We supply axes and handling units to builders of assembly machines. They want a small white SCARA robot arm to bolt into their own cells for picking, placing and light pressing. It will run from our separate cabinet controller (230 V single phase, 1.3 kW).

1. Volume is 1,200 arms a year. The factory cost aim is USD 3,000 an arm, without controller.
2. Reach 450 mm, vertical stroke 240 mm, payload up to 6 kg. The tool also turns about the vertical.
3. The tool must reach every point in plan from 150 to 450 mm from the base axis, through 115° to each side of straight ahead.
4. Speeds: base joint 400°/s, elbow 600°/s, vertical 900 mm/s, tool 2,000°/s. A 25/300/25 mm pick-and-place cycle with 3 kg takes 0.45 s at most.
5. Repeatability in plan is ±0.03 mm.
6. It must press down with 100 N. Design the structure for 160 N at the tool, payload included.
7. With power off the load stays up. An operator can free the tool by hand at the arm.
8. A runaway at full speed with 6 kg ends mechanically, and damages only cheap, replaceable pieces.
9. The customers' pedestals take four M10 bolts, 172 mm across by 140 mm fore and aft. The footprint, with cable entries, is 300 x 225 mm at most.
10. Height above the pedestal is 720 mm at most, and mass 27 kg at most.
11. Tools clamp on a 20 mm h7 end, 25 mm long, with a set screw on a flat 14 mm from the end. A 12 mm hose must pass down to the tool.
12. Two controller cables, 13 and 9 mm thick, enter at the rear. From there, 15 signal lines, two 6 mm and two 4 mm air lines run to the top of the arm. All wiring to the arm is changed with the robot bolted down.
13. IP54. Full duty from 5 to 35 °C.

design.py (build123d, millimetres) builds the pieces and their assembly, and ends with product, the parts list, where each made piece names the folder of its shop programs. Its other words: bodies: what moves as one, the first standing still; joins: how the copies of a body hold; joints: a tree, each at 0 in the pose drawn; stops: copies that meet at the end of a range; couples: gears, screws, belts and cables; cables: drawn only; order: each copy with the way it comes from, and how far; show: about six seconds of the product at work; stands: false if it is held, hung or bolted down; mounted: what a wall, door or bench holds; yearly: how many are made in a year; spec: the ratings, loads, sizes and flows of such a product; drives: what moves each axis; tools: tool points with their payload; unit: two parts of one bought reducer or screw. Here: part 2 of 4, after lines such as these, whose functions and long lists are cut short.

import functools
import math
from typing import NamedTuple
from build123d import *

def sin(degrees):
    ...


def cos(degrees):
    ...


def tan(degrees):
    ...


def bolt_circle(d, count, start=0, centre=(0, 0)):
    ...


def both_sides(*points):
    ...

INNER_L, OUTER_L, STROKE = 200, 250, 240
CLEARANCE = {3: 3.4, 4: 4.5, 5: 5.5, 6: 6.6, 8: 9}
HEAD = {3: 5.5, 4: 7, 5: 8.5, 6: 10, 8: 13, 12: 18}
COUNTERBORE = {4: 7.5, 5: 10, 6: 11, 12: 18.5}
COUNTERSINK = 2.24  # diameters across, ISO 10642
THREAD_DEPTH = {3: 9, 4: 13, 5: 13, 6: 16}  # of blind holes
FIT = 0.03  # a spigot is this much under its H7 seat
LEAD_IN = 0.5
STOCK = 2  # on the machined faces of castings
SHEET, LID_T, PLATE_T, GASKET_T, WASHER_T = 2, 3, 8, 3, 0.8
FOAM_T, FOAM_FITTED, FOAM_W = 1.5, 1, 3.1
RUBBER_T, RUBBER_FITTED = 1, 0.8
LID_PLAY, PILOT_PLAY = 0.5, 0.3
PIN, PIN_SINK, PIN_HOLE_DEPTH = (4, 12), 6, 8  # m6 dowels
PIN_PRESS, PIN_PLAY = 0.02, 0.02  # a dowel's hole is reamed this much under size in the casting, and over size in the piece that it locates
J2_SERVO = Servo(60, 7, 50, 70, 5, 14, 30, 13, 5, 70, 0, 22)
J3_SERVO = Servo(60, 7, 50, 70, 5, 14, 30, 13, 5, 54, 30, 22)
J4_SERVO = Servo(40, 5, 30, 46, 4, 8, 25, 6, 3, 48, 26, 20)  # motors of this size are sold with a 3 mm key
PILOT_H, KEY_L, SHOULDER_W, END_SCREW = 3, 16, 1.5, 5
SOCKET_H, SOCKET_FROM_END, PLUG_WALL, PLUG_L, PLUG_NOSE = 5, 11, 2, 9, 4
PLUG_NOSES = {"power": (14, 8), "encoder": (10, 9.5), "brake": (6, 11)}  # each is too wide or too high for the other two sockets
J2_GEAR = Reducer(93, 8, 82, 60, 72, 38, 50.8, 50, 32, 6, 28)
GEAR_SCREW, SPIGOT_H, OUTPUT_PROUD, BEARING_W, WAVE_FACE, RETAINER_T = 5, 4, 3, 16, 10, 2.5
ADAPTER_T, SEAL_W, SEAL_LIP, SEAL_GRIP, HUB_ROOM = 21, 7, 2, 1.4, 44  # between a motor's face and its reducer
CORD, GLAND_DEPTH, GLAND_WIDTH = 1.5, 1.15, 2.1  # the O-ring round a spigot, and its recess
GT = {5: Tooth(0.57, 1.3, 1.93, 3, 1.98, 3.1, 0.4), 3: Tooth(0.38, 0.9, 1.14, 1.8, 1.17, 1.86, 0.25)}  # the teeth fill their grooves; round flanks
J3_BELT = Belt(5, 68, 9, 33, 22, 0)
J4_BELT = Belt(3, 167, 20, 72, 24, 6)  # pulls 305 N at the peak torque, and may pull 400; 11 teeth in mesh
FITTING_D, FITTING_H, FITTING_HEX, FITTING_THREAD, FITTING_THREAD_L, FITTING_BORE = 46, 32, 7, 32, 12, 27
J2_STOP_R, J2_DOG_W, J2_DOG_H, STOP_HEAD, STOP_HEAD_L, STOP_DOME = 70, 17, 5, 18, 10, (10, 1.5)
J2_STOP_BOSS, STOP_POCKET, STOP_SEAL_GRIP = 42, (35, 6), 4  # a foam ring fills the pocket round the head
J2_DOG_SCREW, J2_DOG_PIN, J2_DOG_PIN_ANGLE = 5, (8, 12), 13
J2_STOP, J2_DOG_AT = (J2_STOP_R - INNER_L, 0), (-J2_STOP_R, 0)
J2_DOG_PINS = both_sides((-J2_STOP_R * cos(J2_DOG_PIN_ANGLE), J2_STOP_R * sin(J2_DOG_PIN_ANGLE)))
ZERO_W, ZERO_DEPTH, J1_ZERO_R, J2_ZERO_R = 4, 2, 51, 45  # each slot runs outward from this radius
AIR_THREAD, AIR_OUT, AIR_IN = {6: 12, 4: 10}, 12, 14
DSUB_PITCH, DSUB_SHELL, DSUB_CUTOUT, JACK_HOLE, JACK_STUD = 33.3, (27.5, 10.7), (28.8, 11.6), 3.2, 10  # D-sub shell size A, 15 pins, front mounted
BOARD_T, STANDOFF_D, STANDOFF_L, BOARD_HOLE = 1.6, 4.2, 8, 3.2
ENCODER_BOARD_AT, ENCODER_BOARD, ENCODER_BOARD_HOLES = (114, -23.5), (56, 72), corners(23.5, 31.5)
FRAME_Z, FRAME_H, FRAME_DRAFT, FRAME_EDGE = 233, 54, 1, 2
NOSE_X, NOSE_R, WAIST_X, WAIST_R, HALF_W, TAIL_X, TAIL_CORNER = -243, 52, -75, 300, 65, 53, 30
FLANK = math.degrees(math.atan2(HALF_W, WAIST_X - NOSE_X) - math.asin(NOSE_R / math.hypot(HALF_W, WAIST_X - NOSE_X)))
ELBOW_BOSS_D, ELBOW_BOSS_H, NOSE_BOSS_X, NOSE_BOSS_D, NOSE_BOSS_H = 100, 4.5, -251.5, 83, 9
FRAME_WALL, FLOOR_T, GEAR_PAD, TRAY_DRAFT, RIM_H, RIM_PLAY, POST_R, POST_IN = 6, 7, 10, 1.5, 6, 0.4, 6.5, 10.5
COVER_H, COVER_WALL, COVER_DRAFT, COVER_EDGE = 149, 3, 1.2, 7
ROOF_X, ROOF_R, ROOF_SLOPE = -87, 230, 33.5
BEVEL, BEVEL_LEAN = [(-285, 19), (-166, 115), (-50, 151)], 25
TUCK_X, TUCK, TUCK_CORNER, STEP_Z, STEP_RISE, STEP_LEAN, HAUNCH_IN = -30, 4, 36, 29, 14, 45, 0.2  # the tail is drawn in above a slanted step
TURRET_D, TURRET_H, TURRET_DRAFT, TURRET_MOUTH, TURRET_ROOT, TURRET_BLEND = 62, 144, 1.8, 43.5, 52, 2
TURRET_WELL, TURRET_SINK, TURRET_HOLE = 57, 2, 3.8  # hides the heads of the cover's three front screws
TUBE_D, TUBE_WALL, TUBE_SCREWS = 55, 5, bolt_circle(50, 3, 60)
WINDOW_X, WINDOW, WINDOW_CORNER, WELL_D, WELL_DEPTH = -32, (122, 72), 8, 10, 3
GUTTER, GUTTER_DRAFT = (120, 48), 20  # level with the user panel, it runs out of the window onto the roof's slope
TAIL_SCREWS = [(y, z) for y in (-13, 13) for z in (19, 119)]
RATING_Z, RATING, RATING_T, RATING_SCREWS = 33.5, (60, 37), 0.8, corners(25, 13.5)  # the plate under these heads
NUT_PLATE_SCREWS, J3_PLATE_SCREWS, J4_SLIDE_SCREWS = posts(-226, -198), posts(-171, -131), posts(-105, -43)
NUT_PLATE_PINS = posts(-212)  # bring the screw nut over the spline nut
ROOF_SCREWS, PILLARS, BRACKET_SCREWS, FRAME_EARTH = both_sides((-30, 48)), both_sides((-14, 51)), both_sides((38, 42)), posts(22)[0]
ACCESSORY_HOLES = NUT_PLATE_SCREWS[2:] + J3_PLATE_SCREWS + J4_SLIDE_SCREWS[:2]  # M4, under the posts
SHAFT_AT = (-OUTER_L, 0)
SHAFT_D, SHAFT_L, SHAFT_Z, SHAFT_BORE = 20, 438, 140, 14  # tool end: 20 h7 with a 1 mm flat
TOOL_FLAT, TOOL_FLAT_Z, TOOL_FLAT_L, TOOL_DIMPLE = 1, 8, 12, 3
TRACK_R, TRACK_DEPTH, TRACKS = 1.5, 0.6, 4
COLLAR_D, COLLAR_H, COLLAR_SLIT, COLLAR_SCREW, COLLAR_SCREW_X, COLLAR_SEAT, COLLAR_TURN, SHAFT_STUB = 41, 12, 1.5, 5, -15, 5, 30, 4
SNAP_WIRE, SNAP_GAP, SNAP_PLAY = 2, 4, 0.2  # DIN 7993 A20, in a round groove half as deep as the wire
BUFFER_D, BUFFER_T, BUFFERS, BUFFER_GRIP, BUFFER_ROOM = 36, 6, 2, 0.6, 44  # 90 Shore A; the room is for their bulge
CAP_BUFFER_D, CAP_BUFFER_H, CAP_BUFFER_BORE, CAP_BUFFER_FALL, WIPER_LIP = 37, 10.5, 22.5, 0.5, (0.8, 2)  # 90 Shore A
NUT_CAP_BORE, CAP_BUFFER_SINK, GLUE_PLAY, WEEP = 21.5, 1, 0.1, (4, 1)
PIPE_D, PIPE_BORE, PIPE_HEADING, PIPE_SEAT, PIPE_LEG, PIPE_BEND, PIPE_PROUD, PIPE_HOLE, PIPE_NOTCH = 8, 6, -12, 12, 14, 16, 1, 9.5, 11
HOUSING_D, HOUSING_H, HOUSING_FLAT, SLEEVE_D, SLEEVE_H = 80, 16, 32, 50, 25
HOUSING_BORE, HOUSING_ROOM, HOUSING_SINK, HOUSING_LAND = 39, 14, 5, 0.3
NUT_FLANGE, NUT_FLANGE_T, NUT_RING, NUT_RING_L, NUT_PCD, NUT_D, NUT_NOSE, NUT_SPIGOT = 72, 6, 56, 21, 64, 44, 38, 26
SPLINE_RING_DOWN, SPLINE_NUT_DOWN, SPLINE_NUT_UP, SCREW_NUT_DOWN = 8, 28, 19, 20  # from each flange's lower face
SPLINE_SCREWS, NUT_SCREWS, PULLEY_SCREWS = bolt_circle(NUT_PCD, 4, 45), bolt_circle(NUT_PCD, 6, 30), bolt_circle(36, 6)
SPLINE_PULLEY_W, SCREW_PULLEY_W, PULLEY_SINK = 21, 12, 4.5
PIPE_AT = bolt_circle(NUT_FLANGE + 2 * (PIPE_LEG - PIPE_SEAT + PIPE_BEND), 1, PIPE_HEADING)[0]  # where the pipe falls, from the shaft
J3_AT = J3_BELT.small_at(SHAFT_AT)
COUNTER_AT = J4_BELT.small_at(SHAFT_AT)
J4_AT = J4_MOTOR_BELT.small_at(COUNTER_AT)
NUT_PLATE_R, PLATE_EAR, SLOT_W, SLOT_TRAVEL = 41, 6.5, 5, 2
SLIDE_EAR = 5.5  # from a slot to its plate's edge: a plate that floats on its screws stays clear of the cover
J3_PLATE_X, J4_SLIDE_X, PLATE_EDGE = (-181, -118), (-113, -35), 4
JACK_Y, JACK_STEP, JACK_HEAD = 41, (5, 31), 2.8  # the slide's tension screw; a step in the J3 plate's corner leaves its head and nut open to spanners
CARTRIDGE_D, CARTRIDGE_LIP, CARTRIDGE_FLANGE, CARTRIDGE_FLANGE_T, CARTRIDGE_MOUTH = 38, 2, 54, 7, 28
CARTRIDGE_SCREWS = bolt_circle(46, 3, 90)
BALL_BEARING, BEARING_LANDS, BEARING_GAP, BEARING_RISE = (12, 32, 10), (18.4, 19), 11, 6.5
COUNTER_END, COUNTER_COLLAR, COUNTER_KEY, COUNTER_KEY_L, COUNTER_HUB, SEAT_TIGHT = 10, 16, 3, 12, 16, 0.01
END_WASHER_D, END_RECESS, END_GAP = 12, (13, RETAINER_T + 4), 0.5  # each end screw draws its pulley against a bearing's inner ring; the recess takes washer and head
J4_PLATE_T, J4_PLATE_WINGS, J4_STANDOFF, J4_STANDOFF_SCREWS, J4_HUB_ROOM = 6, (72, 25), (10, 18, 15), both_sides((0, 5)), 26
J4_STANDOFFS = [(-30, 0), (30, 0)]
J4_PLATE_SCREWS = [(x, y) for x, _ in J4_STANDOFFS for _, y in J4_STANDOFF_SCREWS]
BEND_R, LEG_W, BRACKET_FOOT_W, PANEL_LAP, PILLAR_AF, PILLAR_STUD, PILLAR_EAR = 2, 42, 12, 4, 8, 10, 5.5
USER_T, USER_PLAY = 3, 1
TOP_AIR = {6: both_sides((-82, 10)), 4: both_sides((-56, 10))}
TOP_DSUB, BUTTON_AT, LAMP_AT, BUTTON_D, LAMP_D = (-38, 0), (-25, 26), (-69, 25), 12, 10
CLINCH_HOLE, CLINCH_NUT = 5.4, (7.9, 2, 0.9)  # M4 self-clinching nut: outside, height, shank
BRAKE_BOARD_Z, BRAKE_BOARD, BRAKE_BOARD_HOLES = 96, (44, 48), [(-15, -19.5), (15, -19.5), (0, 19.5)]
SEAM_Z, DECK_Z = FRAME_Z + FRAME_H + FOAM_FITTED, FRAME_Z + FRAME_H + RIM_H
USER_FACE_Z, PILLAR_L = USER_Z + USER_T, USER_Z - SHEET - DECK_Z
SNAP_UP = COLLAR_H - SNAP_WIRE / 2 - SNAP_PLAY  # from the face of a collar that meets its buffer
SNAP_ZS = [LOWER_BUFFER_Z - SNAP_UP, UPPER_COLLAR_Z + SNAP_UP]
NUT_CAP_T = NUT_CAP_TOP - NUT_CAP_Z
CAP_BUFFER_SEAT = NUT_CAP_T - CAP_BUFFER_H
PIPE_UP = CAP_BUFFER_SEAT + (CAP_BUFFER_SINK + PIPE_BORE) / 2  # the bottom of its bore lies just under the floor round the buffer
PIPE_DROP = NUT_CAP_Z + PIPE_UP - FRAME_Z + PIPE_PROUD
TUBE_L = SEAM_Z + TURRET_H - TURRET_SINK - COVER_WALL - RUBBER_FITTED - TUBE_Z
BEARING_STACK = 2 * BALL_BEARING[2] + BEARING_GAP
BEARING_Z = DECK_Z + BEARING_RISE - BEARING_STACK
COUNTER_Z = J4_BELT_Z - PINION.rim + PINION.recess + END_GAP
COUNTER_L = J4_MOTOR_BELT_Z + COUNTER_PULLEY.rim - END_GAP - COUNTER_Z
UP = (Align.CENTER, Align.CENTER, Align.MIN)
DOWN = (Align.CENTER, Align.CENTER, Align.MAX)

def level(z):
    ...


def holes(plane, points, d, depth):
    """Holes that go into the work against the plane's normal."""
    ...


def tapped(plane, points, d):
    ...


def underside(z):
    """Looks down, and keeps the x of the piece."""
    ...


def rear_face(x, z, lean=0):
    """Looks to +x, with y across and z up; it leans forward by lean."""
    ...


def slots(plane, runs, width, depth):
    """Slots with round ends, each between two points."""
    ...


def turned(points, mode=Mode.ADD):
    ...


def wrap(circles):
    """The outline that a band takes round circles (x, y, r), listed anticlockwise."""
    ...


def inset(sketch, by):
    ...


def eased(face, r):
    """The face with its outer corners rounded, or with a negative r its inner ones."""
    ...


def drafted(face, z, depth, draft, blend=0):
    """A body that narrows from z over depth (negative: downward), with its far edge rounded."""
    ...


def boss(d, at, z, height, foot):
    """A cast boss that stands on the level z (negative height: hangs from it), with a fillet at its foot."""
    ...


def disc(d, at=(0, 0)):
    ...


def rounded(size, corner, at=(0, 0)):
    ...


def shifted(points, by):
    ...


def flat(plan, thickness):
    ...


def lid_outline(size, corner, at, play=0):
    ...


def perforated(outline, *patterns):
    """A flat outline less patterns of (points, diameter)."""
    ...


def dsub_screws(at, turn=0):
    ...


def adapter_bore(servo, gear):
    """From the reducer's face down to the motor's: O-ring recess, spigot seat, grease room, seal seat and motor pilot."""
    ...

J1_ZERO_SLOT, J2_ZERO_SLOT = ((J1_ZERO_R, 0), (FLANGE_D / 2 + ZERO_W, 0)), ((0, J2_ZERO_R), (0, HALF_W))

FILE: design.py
def stop_seal_plan():
    return disc(STOP_POCKET[0]) - disc(STOP_HEAD - STOP_SEAL_GRIP)


def make_stop_seal():
    return flat(stop_seal_plan(), STOP_POCKET[1])


# Outer arm

@functools.cache
def outer_plan(tucked=False):
    """The outline at the seam: a round nose, flanks that widen to the waist, and a square tail."""
    side = [(NOSE_X - NOSE_R * sin(FLANK), NOSE_R * cos(FLANK)), (WAIST_X, HALF_W)]
    side += [(TUCK_X, HALF_W), (TAIL_X, HALF_W - (TAIL_X - TUCK_X) * tan(TUCK))] if tucked else [(TAIL_X, HALF_W)]
    with BuildSketch() as plan:
        with BuildLine():
            Polyline(*[(x, -y) for x, y in side], *side[::-1])
            ThreePointArc(side[0], (NOSE_X - NOSE_R, 0), (side[0][0], -side[0][1]))
        make_face()
        fillet(plan.vertices().group_by(Axis.X)[-1], TUCK_CORNER if tucked else TAIL_CORNER)
        fillet([v for v in plan.vertices() if min(abs(v.X - WAIST_X), abs(v.X - TUCK_X)) < 1e-6], WAIST_R)
    return plan.sketch


DECK_HOLES = NUT_PLATE_SCREWS + J3_PLATE_SCREWS + J4_SLIDE_SCREWS + BRACKET_SCREWS + [FRAME_EARTH]


def tray_plan():
    """The inside of the frame at its rim, between the posts that carry the plates."""
    with BuildSketch() as plan:
        add(inset(outer_plan(), FRAME_WALL))
        for x, y in DECK_HOLES + NUT_PLATE_PINS + PILLARS:
            way = 45 if (x, y) in BRACKET_SCREWS else 90
            add(wrap([(x, y, POST_R - 1), (x + 20 * cos(way), y + math.copysign(20 * sin(way), y), POST_R - 1)]), mode=Mode.SUBTRACT)
    return eased(plan.faces().sort_by(SortBy.AREA)[-1], 4)


@functools.cache
def frame_casting():
    top = FRAME_H + RIM_H + STOCK
    with BuildPart() as frame:
        add(drafted(inset(outer_plan(), -(RIM_H + STOCK) * tan(FRAME_DRAFT)), top, -top, FRAME_DRAFT, FRAME_EDGE))
        add(drafted(tray_plan(), top, FLOOR_T - top, TRAY_DRAFT, 2), mode=Mode.SUBTRACT)
        within = drafted(inset(outer_plan(), 0.2), FRAME_H, -2 * FRAME_H, FRAME_DRAFT)
        add(boss(ELBOW_BOSS_D, (0, 0), 0, -ELBOW_BOSS_H - STOCK, 1.5) & within)
        add(boss(ELBOW_BOSS_D, (0, 0), FLOOR_T, GEAR_PAD + STOCK - FLOOR_T, 2) & within)
        add(boss(NOSE_BOSS_D, (NOSE_BOSS_X, 0), 0, -NOSE_BOSS_H - STOCK, 1.5) & within)
        add(drafted(disc(J2_GEAR.body_d - 2 * STOCK), GEAR_PAD + STOCK, -GEAR_PAD - ELBOW_BOSS_H - 2 * STOCK, 2), mode=Mode.SUBTRACT)
        add(drafted(disc(NUT_RING - 2 * STOCK, SHAFT_AT), FLOOR_T, -FLOOR_T - NOSE_BOSS_H - STOCK, 2), mode=Mode.SUBTRACT)
    return frame.part


RATING_FACE = rear_face(TAIL_X - (FRAME_H - RATING_Z) * tan(FRAME_DRAFT), RATING_Z, -FRAME_DRAFT)


def make_frame():
    deck = FRAME_H + RIM_H
    with BuildPart() as frame:
        add(frame_casting())
        split(bisect_by=level(deck), keep=Keep.BOTTOM)
        split(bisect_by=level(-NOSE_BOSS_H), keep=Keep.TOP)
        with BuildSketch(level(FRAME_H)):  # the rebate in which the cover sits
            add(inset(outer_plan(), -2))
            add(inset(outer_plan(), COVER_WALL + RIM_PLAY), mode=Mode.SUBTRACT)
        extrude(amount=RIM_H, mode=Mode.SUBTRACT)
        holes(level(-ELBOW_BOSS_H), [(0, 0)], ELBOW_BOSS_D, STOCK)
        holes(level(deck), [(0, 0)], J2_GEAR.flange_d + 2, deck - GEAR_PAD)
        holes(level(GEAR_PAD), [(0, 0)], J2_GEAR.body_d, GEAR_PAD + ELBOW_BOSS_H)
        holes(level(GEAR_PAD), J2_GEAR.screws, GEAR_SCREW, GEAR_PAD + ELBOW_BOSS_H)
        holes(underside(-NOSE_BOSS_H), [SHAFT_AT], NUT_FLANGE + 2 * PILOT_PLAY, NUT_FLANGE_T)
        holes(level(FLOOR_T), [SHAFT_AT], NUT_RING, FLOOR_T + NOSE_BOSS_H)
        holes(level(FLOOR_T), shifted(SPLINE_SCREWS, SHAFT_AT), 4, FLOOR_T + NOSE_BOSS_H)
        with BuildPart(mode=Mode.SUBTRACT):  # lead-ins of both bores
            with Locations((0, 0, GEAR_PAD)):
                Cone(J2_GEAR.body_d / 2, J2_GEAR.body_d / 2 + LEAD_IN, LEAD_IN, align=DOWN)
            with Locations((*SHAFT_AT, NUT_FLANGE_T - NOSE_BOSS_H)):
                Cone(NUT_RING / 2 + LEAD_IN, NUT_RING / 2, LEAD_IN, align=UP)
        holes(level(FLOOR_T), [J2_DOG_AT], J2_DOG_SCREW, FLOOR_T)
        holes(level(FLOOR_T), J2_DOG_PINS, J2_DOG_PIN[0] - PIN_PRESS, FLOOR_T)
        holes(level(FLOOR_T), shifted([PIPE_AT], SHAFT_AT), PIPE_HOLE, FLOOR_T)
        slots(level(ZERO_DEPTH - ELBOW_BOSS_H), [J2_ZERO_SLOT], ZERO_W, ZERO_DEPTH)
        holes(level(deck), NUT_PLATE_PINS, PIN[0] - PIN_PRESS, PIN_HOLE_DEPTH)
        tapped(level(deck), DECK_HOLES, 4)
        tapped(level(deck), PILLARS, 5)
        tapped(underside(0), ACCESSORY_HOLES, 4)
        holes(RATING_FACE, RATING_SCREWS, 3, THREAD_DEPTH[3])
    return frame.part


def rating_plate_plan():
    return perforated(rounded(RATING, 3), (RATING_SCREWS, CLEARANCE[3]))


def make_rating_plate():
    return flat(rating_plate_plan(), RATING_T)


ADAPTER_SECTION = [(J2_GEAR.flange_d, 0, LEAD_IN), (J2_GEAR.flange_d, ADAPTER_T, LEAD_IN), *adapter_bore(J2_SERVO, J2_GEAR)]


def make_j2_adapter():
    with BuildPart() as adapter:
        turned(ADAPTER_SECTION)
        holes(level(ADAPTER_T), J2_GEAR.screws, CLEARANCE[GEAR_SCREW], ADAPTER_T)
        tapped(underside(0), J2_SERVO.screws, J2_SERVO.screw)
    return adapter.part


def bevel(side, wall):
    """What the bevel takes off one side of the roof: it leans in from an arc on the flank."""
    def on_flank(x, z):
        return x, side * (HALF_W - (WAIST_X - x) * tan(FLANK) - z * tan(COVER_DRAFT) - wall), z - wall * tan(BEVEL_LEAN / 2)

    with BuildLine() as rim:
        ThreePointArc(*[on_flank(*point) for point in BEVEL])
        Polyline(on_flank(*BEVEL[-1]), on_flank(BEVEL[-1][0], 2 * COVER_H), on_flank(BEVEL[0][0], 2 * COVER_H), on_flank(*BEVEL[0]))
    way = Vector(0, -side * sin(BEVEL_LEAN), cos(BEVEL_LEAN))
    with BuildPart() as wedge:
        extrude(Face(rim.wire()).moved(Pos(-10 * way)), amount=70, dir=way)
    return wedge.part


def haunch(wall):
    """The full corners of the tail, below the slanted step."""
    step = Plane((TUCK_X, 0, STEP_Z - wall * tan(STEP_LEAN / 2)), x_dir=(cos(STEP_RISE), 0, sin(STEP_RISE)), z_dir=(-sin(STEP_RISE), 0, cos(STEP_RISE)))
    reach, start = TAIL_X - TUCK_X + 4 - wall, -35
    with BuildPart() as below:
        with BuildSketch(step) as ledge:
            add(rounded((reach - start, 2 * (HALF_W - wall) + 1), TAIL_CORNER - wall, ((reach + start) / 2, 0)))
        extrude(ledge.sketch, amount=12, taper=STEP_LEAN)
        extrude(ledge.sketch, amount=-COVER_H)
        add(drafted(inset(outer_plan(), wall + HAUNCH_IN), 0, COVER_H / 2, COVER_DRAFT), mode=Mode.INTERSECT)
    return below.part


def window_outline(grown=0):
    return lid_outline(WINDOW, WINDOW_CORNER, (WINDOW_X, 0), grown)


def gutter(depth, wall=0):
    return drafted(rounded((GUTTER[0], GUTTER[1] + 2 * wall), 5, (WINDOW_X - WINDOW[0] / 2, 0)), COVER_H, -depth, GUTTER_DRAFT, 1.5)


@functools.cache
def cover_body(wall):
    """The cover as a solid, or with a wall the room inside it."""
    r, top = ROOF_R - wall, COVER_H - wall
    brow = (ROOF_X - r * sin(ROOF_SLOPE), top - r * (1 - cos(ROOF_SLOPE)))
    with BuildPart() as body:
        add(drafted(inset(outer_plan(True), wall), 0, COVER_H + 5, COVER_DRAFT))
        with BuildSketch(Plane.XZ):
            with BuildLine():
                RadiusArc(brow, (ROOF_X, top), r)
                Polyline((ROOF_X, top), (2 * TAIL_X, top), (2 * TAIL_X, -5), (brow[0] - 100, -5), (brow[0] - 100, brow[1] - 100 * tan(ROOF_SLOPE)), brow)
            make_face()
        extrude(amount=2 * HALF_W, both=True, mode=Mode.INTERSECT)
        fillet([edge for edge in body.edges() if edge.bounding_box().min.Z > 20], COVER_EDGE - wall)
        for side in (1, -1):
            add(bevel(side, wall), mode=Mode.SUBTRACT)
        add(haunch(wall))
        rise = TURRET_H - TURRET_ROOT - (wall + TURRET_SINK if wall else 0)
        add(drafted(disc(TURRET_D - 2 * wall + 2 * rise * tan(TURRET_DRAFT), SHAFT_AT), TURRET_ROOT, rise, TURRET_DRAFT, 0.4 if wall else 2))
        fillet(body.edges(Select.NEW), TURRET_BLEND + wall)
        if wall:  # two seats bear on the bracket, and a collar round the window on its seal
            drop = WELL_DEPTH + wall
            add(drafted(window_outline(wall), COVER_H, FOAM_FITTED - drop, 1), mode=Mode.SUBTRACT)
            add(gutter(drop - FOAM_FITTED, wall), mode=Mode.SUBTRACT)
            for at in ROOF_SCREWS:
                add(drafted(disc(WELL_D + 2 * wall, at), COVER_H, -drop, 1), mode=Mode.SUBTRACT)
    return body.part


def cover_openings():
    """What the cavity of the mould reaches through: window, gutter, screw wells, and the turret's well, mouth and holes."""
    drop, floor = WELL_DEPTH + COVER_WALL, TURRET_H - TURRET_SINK
    openings = [drafted(window_outline(), COVER_H, FOAM_FITTED - drop, 1), gutter(drop - USER_T), drafted(disc(TURRET_WELL, SHAFT_AT), TURRET_H, -TURRET_SINK, 1),
        drafted(disc(TURRET_MOUTH, SHAFT_AT), floor, -COVER_WALL, 1), *[drafted(disc(TURRET_HOLE, at), floor, -COVER_WALL, 1) for at in shifted(TUBE_SCREWS, SHAFT_AT)]]
    for at in ROOF_SCREWS:
        openings += [drafted(disc(WELL_D, at), COVER_H, -WELL_DEPTH, 1), drafted(disc(CLEARANCE[4] + 0.2, at), COVER_H, -drop, 1)]
    return openings


@functools.cache
def cover_moulding():
    with BuildPart() as cover:
        add(cover_body(0))
        add(cover_body(COVER_WALL), mode=Mode.SUBTRACT)
        for opening in cover_openings():
            add(opening, mode=Mode.SUBTRACT)
    return cover.part


COVER_TAIL = rear_face(TAIL_X, 0, COVER_DRAFT)


def make_cover():
    with BuildPart() as cover:
        add(cover_moulding())
        holes(COVER_TAIL, TAIL_SCREWS, CLEARANCE[4], COVER_WALL + 1)
    return cover.part


def seam_seal_plan():
    """Lies in the frame's rebate, under the cover's rim."""
    with BuildSketch() as plan:
        add(inset(outer_plan(), COVER_WALL + RIM_PLAY - FOAM_W))
        add(inset(outer_plan(), COVER_WALL + RIM_PLAY), mode=Mode.SUBTRACT)
    return plan.sketch


def make_seam_seal():
    return flat(seam_seal_plan(), FOAM_T)


def window_seal_plan():
    return window_outline(FOAM_W) - window_outline()


def make_window_seal():
    return flat(window_seal_plan(), FOAM_T)


def make_shaft_tube():
    """Ties the turret's top to the nut cap, and shuts the turret off from the arm's inside; the upper collar sinks into it."""
    with BuildPart() as tube:
        extrude(disc(TUBE_D) - disc(TUBE_D - 2 * TUBE_WALL), amount=TUBE_L, dir=(0, 0, 1))
        tapped(level(TUBE_L), TUBE_SCREWS, 3)
        tapped(underside(0), TUBE_SCREWS, 3)
    return tube.part


def tube_seal_plan():
    return perforated(disc(TUBE_D), ([(0, 0)], TURRET_MOUTH), (TUBE_SCREWS, 3))  # it hugs the screws, and so seals them


def make_tube_seal():
    return flat(tube_seal_plan(), RUBBER_T)


# Shaft drives

HOUSING_SECTION = [(NUT_RING + FIT, 0, LEAD_IN), (NUT_FLANGE, 0), (NUT_FLANGE, -HOUSING_LAND), (HOUSING_D, -HOUSING_LAND, 0.3), (HOUSING_D, -HOUSING_H, LEAD_IN),
    (SLEEVE_D, -HOUSING_H), (SLEEVE_D, -HOUSING_H - SLEEVE_H, LEAD_IN), (BUFFER_ROOM, -HOUSING_H - SLEEVE_H), (BUFFER_ROOM, HOUSING_ROOM - HOUSING_H - SLEEVE_H),
    (HOUSING_BORE, HOUSING_ROOM - HOUSING_H - SLEEVE_H), (HOUSING_BORE, -SPLINE_RING_DOWN - 1, LEAD_IN), (NUT_RING + FIT, -SPLINE_RING_DOWN - 1)]


def make_nut_housing():
    """Covers the spline nut and the buffers that meet its nose, and clamps its flange under the frame with a raised land."""
    with BuildPart() as housing:
        turned(HOUSING_SECTION)
        split(bisect_by=Plane.YZ.offset(-HOUSING_FLAT), keep=Keep.TOP)
        holes(level(0), SPLINE_SCREWS, CLEARANCE[4], HOUSING_H)
        holes(underside(-HOUSING_H), SPLINE_SCREWS, COUNTERBORE[4], HOUSING_SINK)
    return housing.part


SNAP_RECESS, SNAP_FLOOR = SHAFT_D + SNAP_WIRE + SNAP_PLAY, SNAP_UP - SNAP_WIRE / 2
COLLAR_SECTION = [(SHAFT_D, 0, 0.3), (COLLAR_D, 0, LEAD_IN), (COLLAR_D, COLLAR_H, LEAD_IN), (SNAP_RECESS, COLLAR_H, 0.3), (SNAP_RECESS, SNAP_FLOOR), (SHAFT_D, SNAP_FLOOR)]


def make_collar():
    """A slit collar; its screw crosses the slit along y. z = 0 meets the buffer, and the recess in the other face takes the snap ring."""
    across = [(COLLAR_SCREW_X, COLLAR_H / 2)]
    with BuildPart() as collar:
        turned(COLLAR_SECTION)
        with Locations((-COLLAR_D / 2, 0)):
            Box(COLLAR_D, COLLAR_SLIT, COLLAR_H, align=UP, mode=Mode.SUBTRACT)
        holes(Plane.XZ.offset(COLLAR_D), across, COUNTERBORE[COLLAR_SCREW], COLLAR_D - COLLAR_SEAT)
        holes(Plane.XZ.offset(COLLAR_D), across, CLEARANCE[COLLAR_SCREW], COLLAR_D)
        holes(Plane.XZ, across, COLLAR_SCREW, COLLAR_D)
    return collar.part


def buffer_plan():
    return perforated(disc(BUFFER_D), ([(0, 0)], SHAFT_D - BUFFER_GRIP))


def make_buffer():
    return flat(buffer_plan(), BUFFER_T)


def make_cap_buffer():
    """Also the dam of the turret's drain: its lip wipes the shaft, and its top sheds the water outward."""
    lip = SHAFT_D - BUFFER_GRIP
    with BuildPart() as buffer:
        turned([(CAP_BUFFER_BORE, 0), (CAP_BUFFER_D, 0), (CAP_BUFFER_D - 0.4, CAP_BUFFER_H - CAP_BUFFER_FALL), (CAP_BUFFER_BORE, CAP_BUFFER_H), (lip, CAP_BUFFER_H),
            (lip, CAP_BUFFER_H - WIPER_LIP[0]), (CAP_BUFFER_BORE - 0.3, CAP_BUFFER_H - WIPER_LIP[1])])
    return buffer.part


CAP_FLOOR = CAP_BUFFER_SEAT + CAP_BUFFER_SINK
NUT_CAP_SECTION = [(NUT_CAP_BORE, 0, 0.3), (NUT_FLANGE, 0, 0.3), (NUT_FLANGE, NUT_CAP_T, 0.3), (BUFFER_ROOM, NUT_CAP_T, 0.3), (BUFFER_ROOM, CAP_FLOOR),
    (CAP_BUFFER_D + GLUE_PLAY, CAP_FLOOR), (CAP_BUFFER_D + GLUE_PLAY, CAP_BUFFER_SEAT), (NUT_CAP_BORE, CAP_BUFFER_SEAT)]
PIPE_PORT, PORT_DEPTH = Plane(Rot(0, 0, PIPE_HEADING) * rear_face(NUT_FLANGE / 2, PIPE_UP).location), (NUT_FLANGE - BUFFER_ROOM) / 2 + 1
WEEP_RUN = [bolt_circle(d, 1, PIPE_HEADING)[0] for d in (NUT_D - WEEP[0], NUT_FLANGE + WEEP[0])]

def make_nut_cap():
    """A cup that stands still on the flange of the screw nut's bearing, and holds the upper buffer. A groove under it lets out what the nut's wipers scrape off."""
    with BuildPart() as cap:
        turned(NUT_CAP_SECTION)
        holes(level(NUT_CAP_T), NUT_SCREWS, CLEARANCE[4], NUT_CAP_T)
        with Locations(*[Pos(x, y) * Rot(180, 0, 0) for x, y in TUBE_SCREWS]):
            CounterSinkHole(CLEARANCE[3] / 2, COUNTERSINK * 3 / 2, counter_sink_angle=90)
        holes(PIPE_PORT, [(0, 0)], PIPE_D + GLUE_PLAY, PIPE_SEAT)
        with Locations(PIPE_PORT.offset(-PIPE_SEAT)):  # the drill's point, on which the pipe stops
            Cone(0, (PIPE_D + GLUE_PLAY) / 2, (PIPE_D + GLUE_PLAY) / 2 / tan(59), align=DOWN, mode=Mode.SUBTRACT)
        holes(PIPE_PORT, [(0, 0)], PIPE_BORE, PORT_DEPTH)
        slots(level(WEEP[1]), [WEEP_RUN], *WEEP)
    return cap.part


def make_drain_pipe():
    """Starts along +x, in the nut cap's port."""
    with BuildPart() as pipe:
        with BuildLine(Plane.XZ) as way:
            FilletPolyline((0, 0), (PIPE_LEG + PIPE_BEND, 0), (PIPE_LEG + PIPE_BEND, -PIPE_DROP), radius=PIPE_BEND)
        with BuildSketch(Plane.YZ):
            Circle(PIPE_D / 2)
            Circle(PIPE_BORE / 2, mode=Mode.SUBTRACT)
        sweep(path=way.line)
    return pipe.part


NUT_PLATE_HOLES, NUT_PLATE_PIN_HOLES = shifted(NUT_PLATE_SCREWS, (OUTER_L, 0)), shifted(NUT_PLATE_PINS, (OUTER_L, 0))
NUT_PLATE_BACK = NUT_PLATE_HOLES[-1][0] + PLATE_EAR


def nut_plate_outline():
    front_left, front_right, back_left, back_right = [(x, y, PLATE_EAR - 0.5) for x, y in NUT_PLATE_HOLES]
    notch = wrap([(*PIPE_AT, PIPE_NOTCH / 2), (NUT_PLATE_BACK + 1, PIPE_AT[1], PIPE_NOTCH / 2)])  # for the drain pipe
    return wrap([(0, 0, NUT_PLATE_R), front_right, (*back_right[:2], PLATE_EAR), (*back_left[:2], PLATE_EAR), front_left]) - notch


def make_nut_plate():
    with BuildPart() as plate:
        extrude(nut_plate_outline(), amount=PLATE_T, dir=(0, 0, 1))
        turned([(0, 0), (NUT_RING, 0), (NUT_RING, PLATE_T - LEAD_IN), (NUT_RING + 2 * LEAD_IN, PLATE_T), (0, PLATE_T)], Mode.SUBTRACT)
        holes(level(PLATE_T), NUT_SCREWS, 4, PLATE_T)
        holes(level(PLATE_T), NUT_PLATE_HOLES, CLEARANCE[4], PLATE_T)
        holes(level(PLATE_T), NUT_PLATE_PIN_HOLES, PIN[0] + PIN_PLAY, PLATE_T)
        tapped(rear_face(NUT_PLATE_BACK, PLATE_T / 2), [(0, 0)], 4)
    return plate.part


def slide_outline(span, screws):
    """A plate that lies on four posts and slides along x to tension its belt."""
    (front, back), near, far = span, screws[0][1] + SLIDE_EAR, screws[-2][1] + SLIDE_EAR
    return wrap([(x + way * PLATE_EDGE, side * (y - PLATE_EDGE), PLATE_EDGE)
        for x, way, y, side in ((front, 1, near, -1), (back, -1, far, -1), (back, -1, far, 1), (front, 1, near, 1))])


def from_axis(points, axis):
    return shifted(points, (-axis[0], -axis[1]))


J3_PLATE_SLOTS, J4_SLIDE_SLOTS = [[((x - SLOT_TRAVEL, y), (x + SLOT_TRAVEL, y)) for x, y in from_axis(screws, axis)]
    for screws, axis in ((J3_PLATE_SCREWS, J3_AT), (J4_SLIDE_SCREWS, COUNTER_AT))]


def j3_plate_plan():
    step = rounded((HALF_W, HALF_W), 2, (J3_PLATE_X[1] - JACK_STEP[0] + HALF_W / 2, JACK_STEP[1] + HALF_W / 2))
    return (slide_outline(J3_PLATE_X, J3_PLATE_SCREWS) - step).moved(Pos(-J3_AT[0], -J3_AT[1])) - disc(J3_SERVO.pilot + PILOT_PLAY)


def make_j3_plate():
    with BuildPart() as plate:
        extrude(j3_plate_plan(), amount=PLATE_T, dir=(0, 0, 1))
        slots(level(PLATE_T), J3_PLATE_SLOTS, SLOT_W, PLATE_T)
        holes(level(PLATE_T), J3_SERVO.screws, J3_SERVO.screw, PLATE_T)
    return plate.part


J4_ON_SLIDE, JACK_AT = from_axis([J4_AT, (J4_SLIDE_X[0], JACK_Y)], COUNTER_AT)
J4_SLIDE_TAPS = shifted(J4_PLATE_SCREWS, J4_ON_SLIDE)
JACK_FACE = Plane((*JACK_AT, PLATE_T / 2), x_dir=(0, -1, 0), z_dir=(-1, 0, 0))


def j4_slide_plan():
    outline = slide_outline(J4_SLIDE_X, J4_SLIDE_SCREWS).moved(Pos(-COUNTER_AT[0], -COUNTER_AT[1]))
    return perforated(outline, ([(0, 0)], CARTRIDGE_MOUTH), ([J4_ON_SLIDE], J4_HUB_ROOM))


def make_j4_slide():
    """Carries the countershaft below and the J4 motor above; the upper bearing centres the cartridge on it."""
    with BuildPart() as plate:
        extrude(j4_slide_plan(), amount=PLATE_T, dir=(0, 0, 1))
        turned([(0, 0), (BALL_BEARING[1] + 2 * LEAD_IN, 0), (BALL_BEARING[1], LEAD_IN), (BALL_BEARING[1], BEARING_RISE), (0, BEARING_RISE)], Mode.SUBTRACT)
        slots(level(PLATE_T), J4_SLIDE_SLOTS, SLOT_W, PLATE_T)
        holes(level(PLATE_T), CARTRIDGE_SCREWS, CLEARANCE[4], PLATE_T)
        holes(level(PLATE_T), J4_SLIDE_TAPS, 4, PLATE_T)
        tapped(JACK_FACE, [(0, 0)], 4)
    return plate.part


def make_j4_standoff():
    """A solid block, which also leads the J4 motor's heat down into the slide."""
    with BuildPart() as block:
        Box(*J4_STANDOFF, align=UP)
        holes(level(J4_STANDOFF[2]), J4_STANDOFF_SCREWS, CLEARANCE[4], J4_STANDOFF[2])
    return block.part


J4_PLATE_SLOTS = [both_sides((x, J4_STANDOFF_SCREWS[0][1] + SLOT_TRAVEL)) for x, _ in J4_STANDOFFS]


def j4_plate_plan():
    """Its narrow wings leave the slide's screws open to a key."""
    with BuildSketch() as plan:
        Rectangle(J4_SERVO.side + 2, J4_SERVO.side + 2)
        Rectangle(*J4_PLATE_WINGS)
        fillet(plan.vertices(), 3)
        Circle((J4_SERVO.pilot + PILOT_PLAY) / 2, mode=Mode.SUBTRACT)
    return plan.sketch


def make_j4_plate():
    with BuildPart() as plate:
        extrude(j4_plate_plan(), amount=J4_PLATE_T)
        slots(level(J4_PLATE_T), J4_PLATE_SLOTS, SLOT_W, J4_PLATE_T)
        holes(level(J4_PLATE_T), J4_SERVO.screws, J4_SERVO.screw, J4_PLATE_T)
    return plate.part


CARTRIDGE_L = DECK_Z - BEARING_Z + CARTRIDGE_LIP
CARTRIDGE_SECTION = [(BALL_BEARING[1], 0, LEAD_IN), (CARTRIDGE_FLANGE, 0, 0.3), (CARTRIDGE_FLANGE, -CARTRIDGE_FLANGE_T, 0.3), (CARTRIDGE_D, -CARTRIDGE_FLANGE_T),
    (CARTRIDGE_D, -CARTRIDGE_L, LEAD_IN), (CARTRIDGE_MOUTH, -CARTRIDGE_L), (CARTRIDGE_MOUTH, CARTRIDGE_LIP - CARTRIDGE_L), (BALL_BEARING[1], CARTRIDGE_LIP - CARTRIDGE_L)]


def make_cartridge():
    with BuildPart() as cartridge:
        turned(CARTRIDGE_SECTION)
        holes(level(0), CARTRIDGE_SCREWS, 4, CARTRIDGE_FLANGE_T)
    return cartridge.part


SPACER_SECTION = [(CARTRIDGE_MOUTH, 0), (BALL_BEARING[1] - 0.2, 0, 0.3), (BALL_BEARING[1] - 0.2, BEARING_GAP, 0.3), (CARTRIDGE_MOUTH, BEARING_GAP)]


def make_bearing_spacer():
    with BuildPart() as spacer:
        turned(SPACER_SECTION)
    return spacer.part


def countershaft_section(seat_stock=0):
    """Two k5 bearing seats beside a collar, and ends for the pulleys. Each seat stops short of its bearing's outer face."""
    bore, _, width = BALL_BEARING
    low = BEARING_Z - COUNTER_Z
    high = low + BEARING_STACK
    end, seat = COUNTER_END - FIT, bore + SEAT_TIGHT + 2 * seat_stock
    return [(0, 0), (end, 0, LEAD_IN), (end, low + END_GAP), (seat, low + END_GAP, LEAD_IN), (seat, low + width), (COUNTER_COLLAR, low + width),
        (COUNTER_COLLAR, high - width), (seat, high - width), (seat, high - END_GAP, LEAD_IN), (end, high - END_GAP), (end, COUNTER_L, LEAD_IN), (0, COUNTER_L)]


COUNTER_KEY_FLOOR = COUNTER_END / 2 - 0.6 * COUNTER_KEY
COUNTER_KEYWAYS = [((0, -COUNTER_KEY), (0, COUNTER_KEY_L)), ((0, COUNTER_L + COUNTER_KEY), (0, COUNTER_L - COUNTER_KEY_L))]


def make_countershaft():
    with BuildPart() as shaft:
        turned(countershaft_section())
        slots(rear_face(COUNTER_END / 2, 0), COUNTER_KEYWAYS, COUNTER_KEY, COUNTER_END / 2 - COUNTER_KEY_FLOOR)
        tapped(underside(0), [(0, 0)], 4)
        tapped(level(COUNTER_L), [(0, 0)], 4)
    return shaft.part


END_WASHER_SECTION = [(CLEARANCE[4], 0), (END_WASHER_D, 0), (END_WASHER_D, RETAINER_T, LEAD_IN), (CLEARANCE[4], RETAINER_T)]


def make_counter_washer():
    """Spans a pulley's bore, and leads the end screw's whole preload into the hub."""
    with BuildPart() as washer:
        turned(END_WASHER_SECTION)
    return washer.part


# Conduit bracket: top, leg and foot in one sheet; z = 0 is the deck

LEG = rear_face(TAIL_X, SEAM_Z - DECK_Z, COVER_DRAFT).offset(-COVER_WALL)
FOOT_BEND, PANEL_BEND = [(TAIL_X - (z + DECK_Z - SEAM_Z) * tan(COVER_DRAFT) - (COVER_WALL + SHEET + BEND_R) / cos(COVER_DRAFT), z)
    for z in (SHEET + BEND_R, PILLAR_L - BEND_R)]
BRAKE_STANDOFFS = shifted(BRAKE_BOARD_HOLES, (0, BRAKE_BOARD_Z))


def neck(start, end):
    with BuildSketch() as plan:
        with Locations(((start + end) / 2, 0)):
            Rectangle(end - start, LEG_W)
    return plan.sketch


def with_fittings(outline):
    """An outline less the holes for the fittings on top of the arm."""
    return perforated(outline - rounded(DSUB_CUTOUT[::-1], 2.5, TOP_DSUB), ([(0, 0)], FITTING_THREAD + 0.4), ([BUTTON_AT], BUTTON_D + 0.2), ([LAMP_AT], LAMP_D + 0.2),
        *[(TOP_AIR[tube], AIR_THREAD[tube] + 0.2) for tube in TOP_AIR])


def bracket_top_plan():
    seat = WELL_D / 2 + COVER_WALL
    with BuildSketch() as plan:
        add(window_outline(PANEL_LAP))
        add(wrap([(*ROOF_SCREWS[1], seat), (*PILLARS[1], PILLAR_EAR), (*PILLARS[0], PILLAR_EAR), (*ROOF_SCREWS[0], seat)]))
        add(neck(0, PANEL_BEND[0]))
    return perforated(with_fittings(plan.sketch), (PILLARS, CLEARANCE[4]))


def user_panel_plan():
    return with_fittings(window_outline(-USER_PLAY))


def make_user_panel():
    """Is bedded on the bracket in sealant, and fills the cover's window up to the floor of its gutter."""
    with BuildPart() as panel:
        extrude(user_panel_plan(), amount=USER_T, dir=(0, 0, 1))
        holes(level(USER_T), dsub_screws(TOP_DSUB, 90), JACK_HOLE, USER_T)
    return panel.part


def bracket_foot_plan():
    with BuildSketch() as plan:
        add(wrap([(*at, BRACKET_FOOT_W / 2) for at in BRACKET_SCREWS]))
        add(neck(BRACKET_SCREWS[0][0], FOOT_BEND[0]))
    return perforated(plan.sketch, (BRACKET_SCREWS, CLEARANCE[4] + 0.5))


def make_bracket():
    def on(centre, r, angle):
        return centre[0] + r * cos(angle), centre[1] + r * sin(angle)

    with BuildPart() as bracket:
        with BuildSketch(Plane.XZ):
            with BuildLine():
                for r in (BEND_R, BEND_R + SHEET):
                    CenterArc(FOOT_BEND, r, -90, 90 + COVER_DRAFT)
                    Line(on(FOOT_BEND, r, COVER_DRAFT), on(PANEL_BEND, r, COVER_DRAFT))
                    CenterArc(PANEL_BEND, r, COVER_DRAFT, 90 - COVER_DRAFT)
                for centre, angle in ((FOOT_BEND, -90), (PANEL_BEND, 90)):
                    Line(on(centre, BEND_R, angle), on(centre, BEND_R + SHEET, angle))
            make_face()
        extrude(amount=LEG_W / 2, both=True)
        extrude(bracket_foot_plan(), amount=SHEET, dir=(0, 0, 1))
        extrude(bracket_top_plan().moved(Pos(Z=PILLAR_L)), amount=SHEET, dir=(0, 0, 1))
        holes(level(PILLAR_L + SHEET), dsub_screws(TOP_DSUB, 90), JACK_HOLE, SHEET)
        holes(level(PILLAR_L + SHEET), ROOF_SCREWS, CLINCH_HOLE, SHEET)
        holes(LEG, TAIL_SCREWS, CLINCH_HOLE, SHEET)
        holes(LEG, BRAKE_STANDOFFS, STANDOFF_D, SHEET)
    return bracket.part


PILLAR_RELIEF = (3.8, 2)


def make_pillar():
    """Hexagon bar with an M5 stud below and an M4 thread above."""
    with BuildPart() as pillar:
        with BuildSketch():
            RegularPolygon(PILLAR_AF / 2, 6, major_radius=False)
        extrude(amount=PILLAR_L)
        turned([(0, 0), (PILLAR_RELIEF[0], 0), (PILLAR_RELIEF[0], -PILLAR_RELIEF[1]), (5, -PILLAR_RELIEF[1]), (5, -PILLAR_STUD, LEAD_IN), (0, -PILLAR_STUD)])
        tapped(level(PILLAR_L), [(0, 0)], 4)
    return pillar.part


def make_encoder_board():
    return flat(perforated(rounded(ENCODER_BOARD, 2), (ENCODER_BOARD_HOLES, BOARD_HOLE)), BOARD_T)


def make_brake_board():
    return flat(perforated(rounded(BRAKE_BOARD, 2), (BRAKE_BOARD_HOLES, BOARD_HOLE)), BOARD_T)


# Bought: servo motors. z = 0 is the flange's face, the shaft points to +z, the sockets to +x

def plug_body(kind):
    return rounded([size + 2 * PLUG_WALL for size in PLUG_NOSES[kind]], 1.5)


def plug_key(kind, play=0):
    with BuildSketch() as key:
        Rectangle(*[size + play for size in PLUG_NOSES[kind]])
        chamfer(key.vertices().group_by(Axis.Y)[-1], 1.5)
    return key.sketch


def socket(servo, kind):
    with BuildSketch(servo.sockets[kind]) as mouth:
        add(plug_body(kind))
    extrude(mouth.sketch, amount=-SOCKET_H - 2)
    with BuildSketch(servo.sockets[kind]) as key:
        add(plug_key(kind))
    extrude(key.sketch, amount=-PLUG_NOSE, mode=Mode.SUBTRACT)


def servo_plan(servo, relieved=True):
    with BuildSketch() as plan:
        Rectangle(servo.side, servo.side)
        chamfer(plan.vertices(), servo.side / 15)
        if relieved:  # room for the screws and their driver
            for k in range(4):
                with Locations(Rot(0, 0, 90 * k)):
                    with Locations((servo.screws[0][0] + 10, servo.screws[0][1] + 10)):
                        RectangleRounded(21 + HEAD[servo.screw], 21 + HEAD[servo.screw], HEAD[servo.screw] / 2 + 0.5, mode=Mode.SUBTRACT)
    return plan.sketch


def make_servo_stator(servo):
    journal, gap = servo.journal + 0.05, servo.side / 2 + 1
    with BuildPart() as stator:
        extrude(servo_plan(servo, False), amount=-servo.flange, dir=(0, 0, 1))
        extrude(servo_plan(servo), amount=-servo.body, dir=(0, 0, 1))
        Cylinder(servo.pilot / 2 - FIT / 2, PILOT_H, align=UP)
        holes(level(0), servo.screws, CLEARANCE[servo.screw], servo.flange)
        turned([(0, PILOT_H), (journal, PILOT_H), (journal, -10), (gap, -10), (gap, 10 - servo.body), (journal, 10 - servo.body), (journal, -servo.body),
            (0, -servo.body)], Mode.SUBTRACT)
        socket(servo, "power")
    return stator.part


def make_servo_rotor(servo):
    journal, magnets, tail = servo.journal, servo.side / 2, -servo.body - servo.brake
    with BuildPart() as rotor:
        turned([(0, servo.shaft_l), (servo.shaft - 0.01, servo.shaft_l, LEAD_IN), (servo.shaft - 0.01, servo.shoulder), (journal, servo.shoulder, 0.2),
            (journal, -10.1), (magnets, -10.1), (magnets, 10.1 - servo.body),
                (journal, 10.1 - servo.body), (journal, -servo.body), (6, -servo.body), (6, tail - 10), (0, tail - 10)])
        if servo.brake:  # the square hub that drives the brake disc
            with Locations((0, 0, -servo.body - 2)):
                Box(servo.side / 5, servo.side / 5, 6, align=DOWN)
        add(make_key(servo), mode=Mode.SUBTRACT)
        if servo.end_tapped:
            tapped(level(servo.shaft_l), [(0, 0)], END_SCREW)
    return rotor.part


def make_servo_encoder(servo):
    top = -servo.body - servo.brake
    with BuildPart() as encoder:
        extrude(servo_plan(servo).moved(Pos(Z=top)), amount=-servo.encoder, dir=(0, 0, 1))
        chamfer(encoder.edges().group_by(Axis.Z)[0], 1)
        turned([(0, top), (7, top), (7, top - 3), (0.7 * servo.side, top - 3), (0.7 * servo.side, top - servo.encoder + 3), (0, top - servo.encoder + 3)],
            Mode.SUBTRACT)
        socket(servo, "encoder")
    return encoder.part


def make_brake(servo):
    top, hub, disc_d = -servo.body, servo.side / 3, 0.75 * servo.side
    with BuildPart() as brake:
        extrude(servo_plan(servo).moved(Pos(Z=top)), amount=-servo.brake, dir=(0, 0, 1))
        turned([(0, top), (hub, top), (hub, top - 2.9), (disc_d, top - 2.9), (disc_d, top - 7.1), (hub, top - 7.1), (hub, top - 9), (7, top - 9),
            (7, top - servo.brake), (0, top - servo.brake)], Mode.SUBTRACT)
        socket(servo, "brake")
    return brake.part


def make_brake_disc(servo):
    with BuildPart() as friction:
        with BuildSketch(level(-servo.body - 3)):
            Circle((0.75 * servo.side - 1) / 2)
            Rectangle(servo.side / 5, servo.side / 5, mode=Mode.SUBTRACT)
        extrude(amount=-4)
    return friction.part


def make_plug(kind):
    """A keyed plug; z = 0 meets the socket's mouth."""
    with BuildPart() as plug:
        extrude(plug_body(kind), amount=PLUG_L)
        chamfer(plug.edges().group_by(Axis.Z)[-1], 1)
        extrude(plug_key(kind, 0.04), amount=-PLUG_NOSE)
    return plug.part


def make_key(servo):
    with BuildPart() as key:
        with Locations((servo.shaft / 2 - 0.6 * servo.key, 0, servo.shaft_l)):
            Box(servo.key, servo.key, KEY_L, align=(Align.MIN, Align.CENTER, Align.MAX))
    return key.part


def make_counter_key():
    with BuildPart() as key:
        with Locations((COUNTER_KEY_FLOOR, 0)):
            Box(COUNTER_KEY, COUNTER_KEY, COUNTER_KEY_L, align=(Align.MIN, Align.CENTER, Align.MIN))
    return key.part


def keyway(bore, key):
    Box(bore / 2 + 0.4 * key + 0.2, key + 0.02, 4 * KEY_L, align=(Align.MIN, Align.CENTER, Align.CENTER), mode=Mode.SUBTRACT)


def make_shaft_seal(bore, outside, width=SEAL_W):
    with BuildPart() as seal:
        turned([(bore + 1, 0), (outside, 0, 0.4), (outside, width, 0.4), (outside - 3, width), (outside - 3, 1.5), (bore + 3, 1.5), (bore + 3, width - 1),
            (bore - SEAL_GRIP, width - 2)])
    return seal.part


def make_o_ring(bore, cord=CORD):
    with BuildPart() as ring:
        Torus((bore + cord) / 2, cord / 2)
    return ring.part


# Bought: strain wave units. z = 0 is the input face, the output looks to +z

def raceway(gear, play):
    """The V in which the crossed rollers run, from the output side inward."""
    d, middle = gear.cup_d + 3 + play, gear.length - OUTPUT_PROUD - 4 - (BEARING_W - 4) / 2
    return [(d, middle + 3), (d + 6, middle), (d, middle - 3)]


def make_circular_spline(gear):
    with BuildPart() as spline:
        turned([(gear.cup_d + 0.2, -SPIGOT_H), (gear.spigot - FIT, -SPIGOT_H, LEAD_IN), (gear.spigot - FIT, 0), (gear.flange_d, 0, LEAD_IN),
            (gear.flange_d, gear.flange_t, LEAD_IN), (gear.cup_d + 0.2, gear.flange_t)])
        holes(level(gear.flange_t), gear.screws, CLEARANCE[GEAR_SCREW], gear.flange_t)
    return spline.part


def make_bearing_case(gear):
    top, bore = gear.length - OUTPUT_PROUD, gear.cup_d + 3.05
    with BuildPart() as case:
        turned([(bore, gear.flange_t), (gear.body_d - FIT, gear.flange_t), (gear.body_d - FIT, top, 1), (gear.output_d + 12, top), (gear.output_d + 12, top - 4),
            (bore, top - 4), *raceway(gear, 0.05)])
    return case.part


def make_output_ring(gear):
    top, bottom, d = gear.length - OUTPUT_PROUD, gear.length - OUTPUT_PROUD - BEARING_W + 1, gear.cup_d + 3
    with BuildPart() as ring:
        turned([(0, gear.length), (gear.output_d - FIT, gear.length, LEAD_IN), (gear.output_d - FIT, top - 4), (d, top - 4), *raceway(gear, 0), (d, bottom),
            (0, bottom)])
        holes(level(gear.length), gear.output_screws, gear.output_screw, 1.75 * gear.output_screw + 2)
    return ring.part


def make_flexspline(gear):
    floor = gear.length - OUTPUT_PROUD - BEARING_W + 1
    with BuildPart() as cup:
        turned([(gear.cup_d - 1.6, 1), (gear.cup_d, 1), (gear.cup_d, gear.flange_t), (gear.cup_d - 0.6, gear.flange_t + 1), (gear.cup_d - 0.6, floor - 1, 0.5),
            (gear.output_d / 2 + 6, floor - 1), (gear.output_d / 2 + 6, floor),
                (gear.output_d / 4, floor), (gear.output_d / 4, floor - 1.6), (gear.cup_d - 1.6, floor - 1.6, 0.3)])
    return cup.part


def make_wave_generator(gear, servo):
    foot = servo.shoulder - ADAPTER_T
    with BuildPart() as cam:
        turned([(servo.shaft, foot, 0.2), (servo.shaft + 13, foot, LEAD_IN), (servo.shaft + 13, 1.5), (gear.cup_d - 1.7, 1.5, LEAD_IN),
            (gear.cup_d - 1.7, WAVE_FACE, LEAD_IN), (servo.shaft, WAVE_FACE)])
        keyway(servo.shaft, servo.key)
    return cam.part


# Bought: ball screw spline. Each ring and nut stands on the lower face of its flange

def tracks(play, length, z):
    with PolarLocations(SHAFT_D / 2 + TRACK_R - TRACK_DEPTH, TRACKS, 45) as places:
        return [place * Pos(Z=z) * Solid.make_cylinder(TRACK_R - play, length) for place in places.locations]


def make_shaft():
    with BuildPart() as shaft:
        turned([(SHAFT_BORE, 0, 0.3), (SHAFT_D, 0, LEAD_IN), (SHAFT_D, SHAFT_L, LEAD_IN), (SHAFT_BORE, SHAFT_L, 0.3)])  # the helical track is left out
        add(tracks(0, SHAFT_L, 0), mode=Mode.SUBTRACT)
        with Locations(*[(0, 0, z - SHAFT_Z) for z in SNAP_ZS]):
            Torus((SHAFT_D + SNAP_PLAY) / 2, (SNAP_WIRE + SNAP_PLAY) / 2, mode=Mode.SUBTRACT)
        with Locations(Plane.XZ.offset(SHAFT_D / 2 - TOOL_FLAT).location * Pos(0, TOOL_FLAT_Z + TOOL_FLAT_L / 2)):  # for the tool's set screw
            Box(SHAFT_D, TOOL_FLAT_L, 2 * TOOL_FLAT, align=UP, mode=Mode.SUBTRACT)
            Cone(0, TOOL_DIMPLE / 2, TOOL_DIMPLE / 2, align=DOWN, mode=Mode.SUBTRACT)
    return shaft.part


def make_snap_ring():
    with BuildPart() as ring:
        Torus(SHAFT_D / 2, SNAP_WIRE / 2)
        with Locations((SHAFT_D / 2, 0)):
            Box(2 * SNAP_WIRE, SNAP_GAP, 2 * SNAP_WIRE, mode=Mode.SUBTRACT)
    return ring.part


def ball_rows(bottom, play):
    """The two angular contact rows between a nut and its ring, from below."""
    return [(NUT_D + grow + play, bottom + z) for z, grow in ((3, 0), (5, 4), (7, 0), (NUT_RING_L - 7, 0), (NUT_RING_L - 5, 4), (NUT_RING_L - 3, 0))]


def make_nut_ring(bottom, screws):
    top, d = bottom + NUT_RING_L, NUT_RING - FIT
    above = [(d, NUT_FLANGE_T), (d, top, LEAD_IN)] if top > NUT_FLANGE_T else []
    with BuildPart() as ring:
        turned([(NUT_D + 0.05, bottom), (d, bottom, LEAD_IN), (d, 0), (NUT_FLANGE, 0, 0.3), (NUT_FLANGE, NUT_FLANGE_T, 0.3), *above, (NUT_D + 0.05, top),
            *ball_rows(bottom, 0.05)[::-1]])
        holes(level(NUT_FLANGE_T), screws, CLEARANCE[4], NUT_FLANGE_T)
    return ring.part


def make_spline_nut():
    bore, spigot = SHAFT_D + 0.05, NUT_SPIGOT - FIT
    with BuildPart() as nut:
        turned([(bore, -SPLINE_NUT_DOWN, LEAD_IN), (NUT_NOSE, -SPLINE_NUT_DOWN, LEAD_IN), (NUT_NOSE, -SPLINE_RING_DOWN), (NUT_D, -SPLINE_RING_DOWN),
            *ball_rows(-SPLINE_RING_DOWN, 0),
                (NUT_D, SPLINE_NUT_UP, 0.3), (spigot, SPLINE_NUT_UP), (spigot, SPLINE_NUT_UP + 4, LEAD_IN), (bore, SPLINE_NUT_UP + 4, LEAD_IN)])
        add(tracks(0.03, SPLINE_NUT_DOWN + SPLINE_NUT_UP - 6, 3 - SPLINE_NUT_DOWN))  # the rows of balls that take the torque
        tapped(level(SPLINE_NUT_UP), PULLEY_SCREWS, 4)
    return nut.part


SCREW_RING_DOWN = NUT_RING_L - NUT_FLANGE_T


def make_screw_nut():
    bore, spigot = SHAFT_D + 0.05, NUT_SPIGOT - FIT
    with BuildPart() as nut:
        turned([(bore, -SCREW_NUT_DOWN - 8, LEAD_IN), (spigot, -SCREW_NUT_DOWN - 8, LEAD_IN), (spigot, -SCREW_NUT_DOWN), (NUT_D, -SCREW_NUT_DOWN, 0.3),
            *ball_rows(-SCREW_RING_DOWN, 0), (NUT_D, NUT_FLANGE_T - LEAD_IN), (bore, NUT_FLANGE_T - LEAD_IN, LEAD_IN)])
        tapped(underside(-SCREW_NUT_DOWN), PULLEY_SCREWS, 4)
    return nut.part


# Bought: belts, hobbed pulleys, bearings

def make_belt(belt):
    tooth, r1, r2, a = GT[belt.pitch], belt.radius(belt.large), belt.radius(belt.small), belt.slant
    run, round_small = belt.centres * cos(a), r2 * math.radians(180 - 2 * a)

    def on(s, h):
        """s along the pitch line, clockwise from where it leaves the large pulley, and h outside it."""
        s %= belt.teeth * belt.pitch
        if s < run:
            return (r1 + h) * sin(a) + s * cos(a), (r1 + h) * cos(a) - s * sin(a)
        if s < run + round_small:
            turn = 90 - a - math.degrees((s - run) / r2)
            return belt.centres + (r2 + h) * cos(turn), (r2 + h) * sin(turn)
        if (s := s - run - round_small) < run:
            return belt.centres + (r2 + h) * sin(a) - s * cos(a), -(r2 + h) * cos(a) - s * sin(a)
        turn = a - 90 - math.degrees((s - run) / r1)
        return (r1 + h) * cos(turn), (r1 + h) * sin(turn)

    inside = []
    for k in range(belt.teeth):
        s, half = belt.first_tooth + k * belt.pitch, tooth.width / 2
        inside += [Edge.make_three_point_arc(on(s - half, -tooth.cord), on(s, -tooth.cord - tooth.height), on(s + half, -tooth.cord)),
            Edge.make_line(on(s + half, -tooth.cord), on(s + belt.pitch - half, -tooth.cord))]
    with BuildPart() as band:
        extrude(Face(wrap([(0, 0, r1 + tooth.back), (belt.centres, 0, r2 + tooth.back)]).wire(), [Wire(inside)]).moved(Pos(Z=-belt.width / 2)), amount=belt.width,
            dir=(0, 0, 1))
    return band.part


def toothed(belt, teeth, phase=0):
    """Round grooves, which run out into the rim over rounded tips."""
    tooth, r = GT[belt.pitch], belt.outside(teeth) / 2
    half, tip_r = tooth.groove_width / 2, tooth.tip_r
    groove = Vector(r - tooth.groove_depth + half, 0)
    tip_x = ((r - tip_r) ** 2 - (half + tip_r) ** 2 + groove.X ** 2) / (2 * groove.X)
    tip = Vector(tip_x, math.sqrt((r - tip_r) ** 2 - tip_x ** 2))
    down, up = (groove - tip).normalized(), tip.normalized()
    lip = [tip + way * tip_r for way in (down, (down + up).normalized(), up)]
    points = [*[Vector(p.X, -p.Y) for p in lip[::-1]], groove - (half, 0), *lip, Vector(r * cos(180 / teeth), r * sin(180 / teeth))]
    points = [p.rotate(Axis.Z, phase + 360 * k / teeth) for k in range(teeth) for p in points]
    return Face(Wire([Edge.make_three_point_arc(*arc) for arc in zip(points[::2], points[1::2], points[2::2] + points[:1])]))


def make_nut_pulley(belt, width):
    """Sits on a nut's spigot with the face z = 0. It has no flanges, so that its belt drops over it."""
    with BuildPart() as pulley:
        extrude(toothed(belt, belt.large), amount=width, dir=(0, 0, 1))
        turned([(0, 0), (NUT_SPIGOT + 2 * LEAD_IN, 0), (NUT_SPIGOT, LEAD_IN), (NUT_SPIGOT, width), (0, width)], Mode.SUBTRACT)
        with Locations(*[(x, y, width) for x, y in PULLEY_SCREWS]):
            CounterBoreHole(CLEARANCE[4] / 2, COUNTERBORE[4] / 2, PULLEY_SINK)
    return pulley.part


def make_spline_pulley():
    return make_nut_pulley(J4_BELT, SPLINE_PULLEY_W)


def make_screw_pulley():
    return make_nut_pulley(J3_BELT, SCREW_PULLEY_W)


RADIAL = [Plane.YZ, Plane((0, 0, 0), x_dir=(-1, 0, 0), z_dir=(0, 1, 0))]
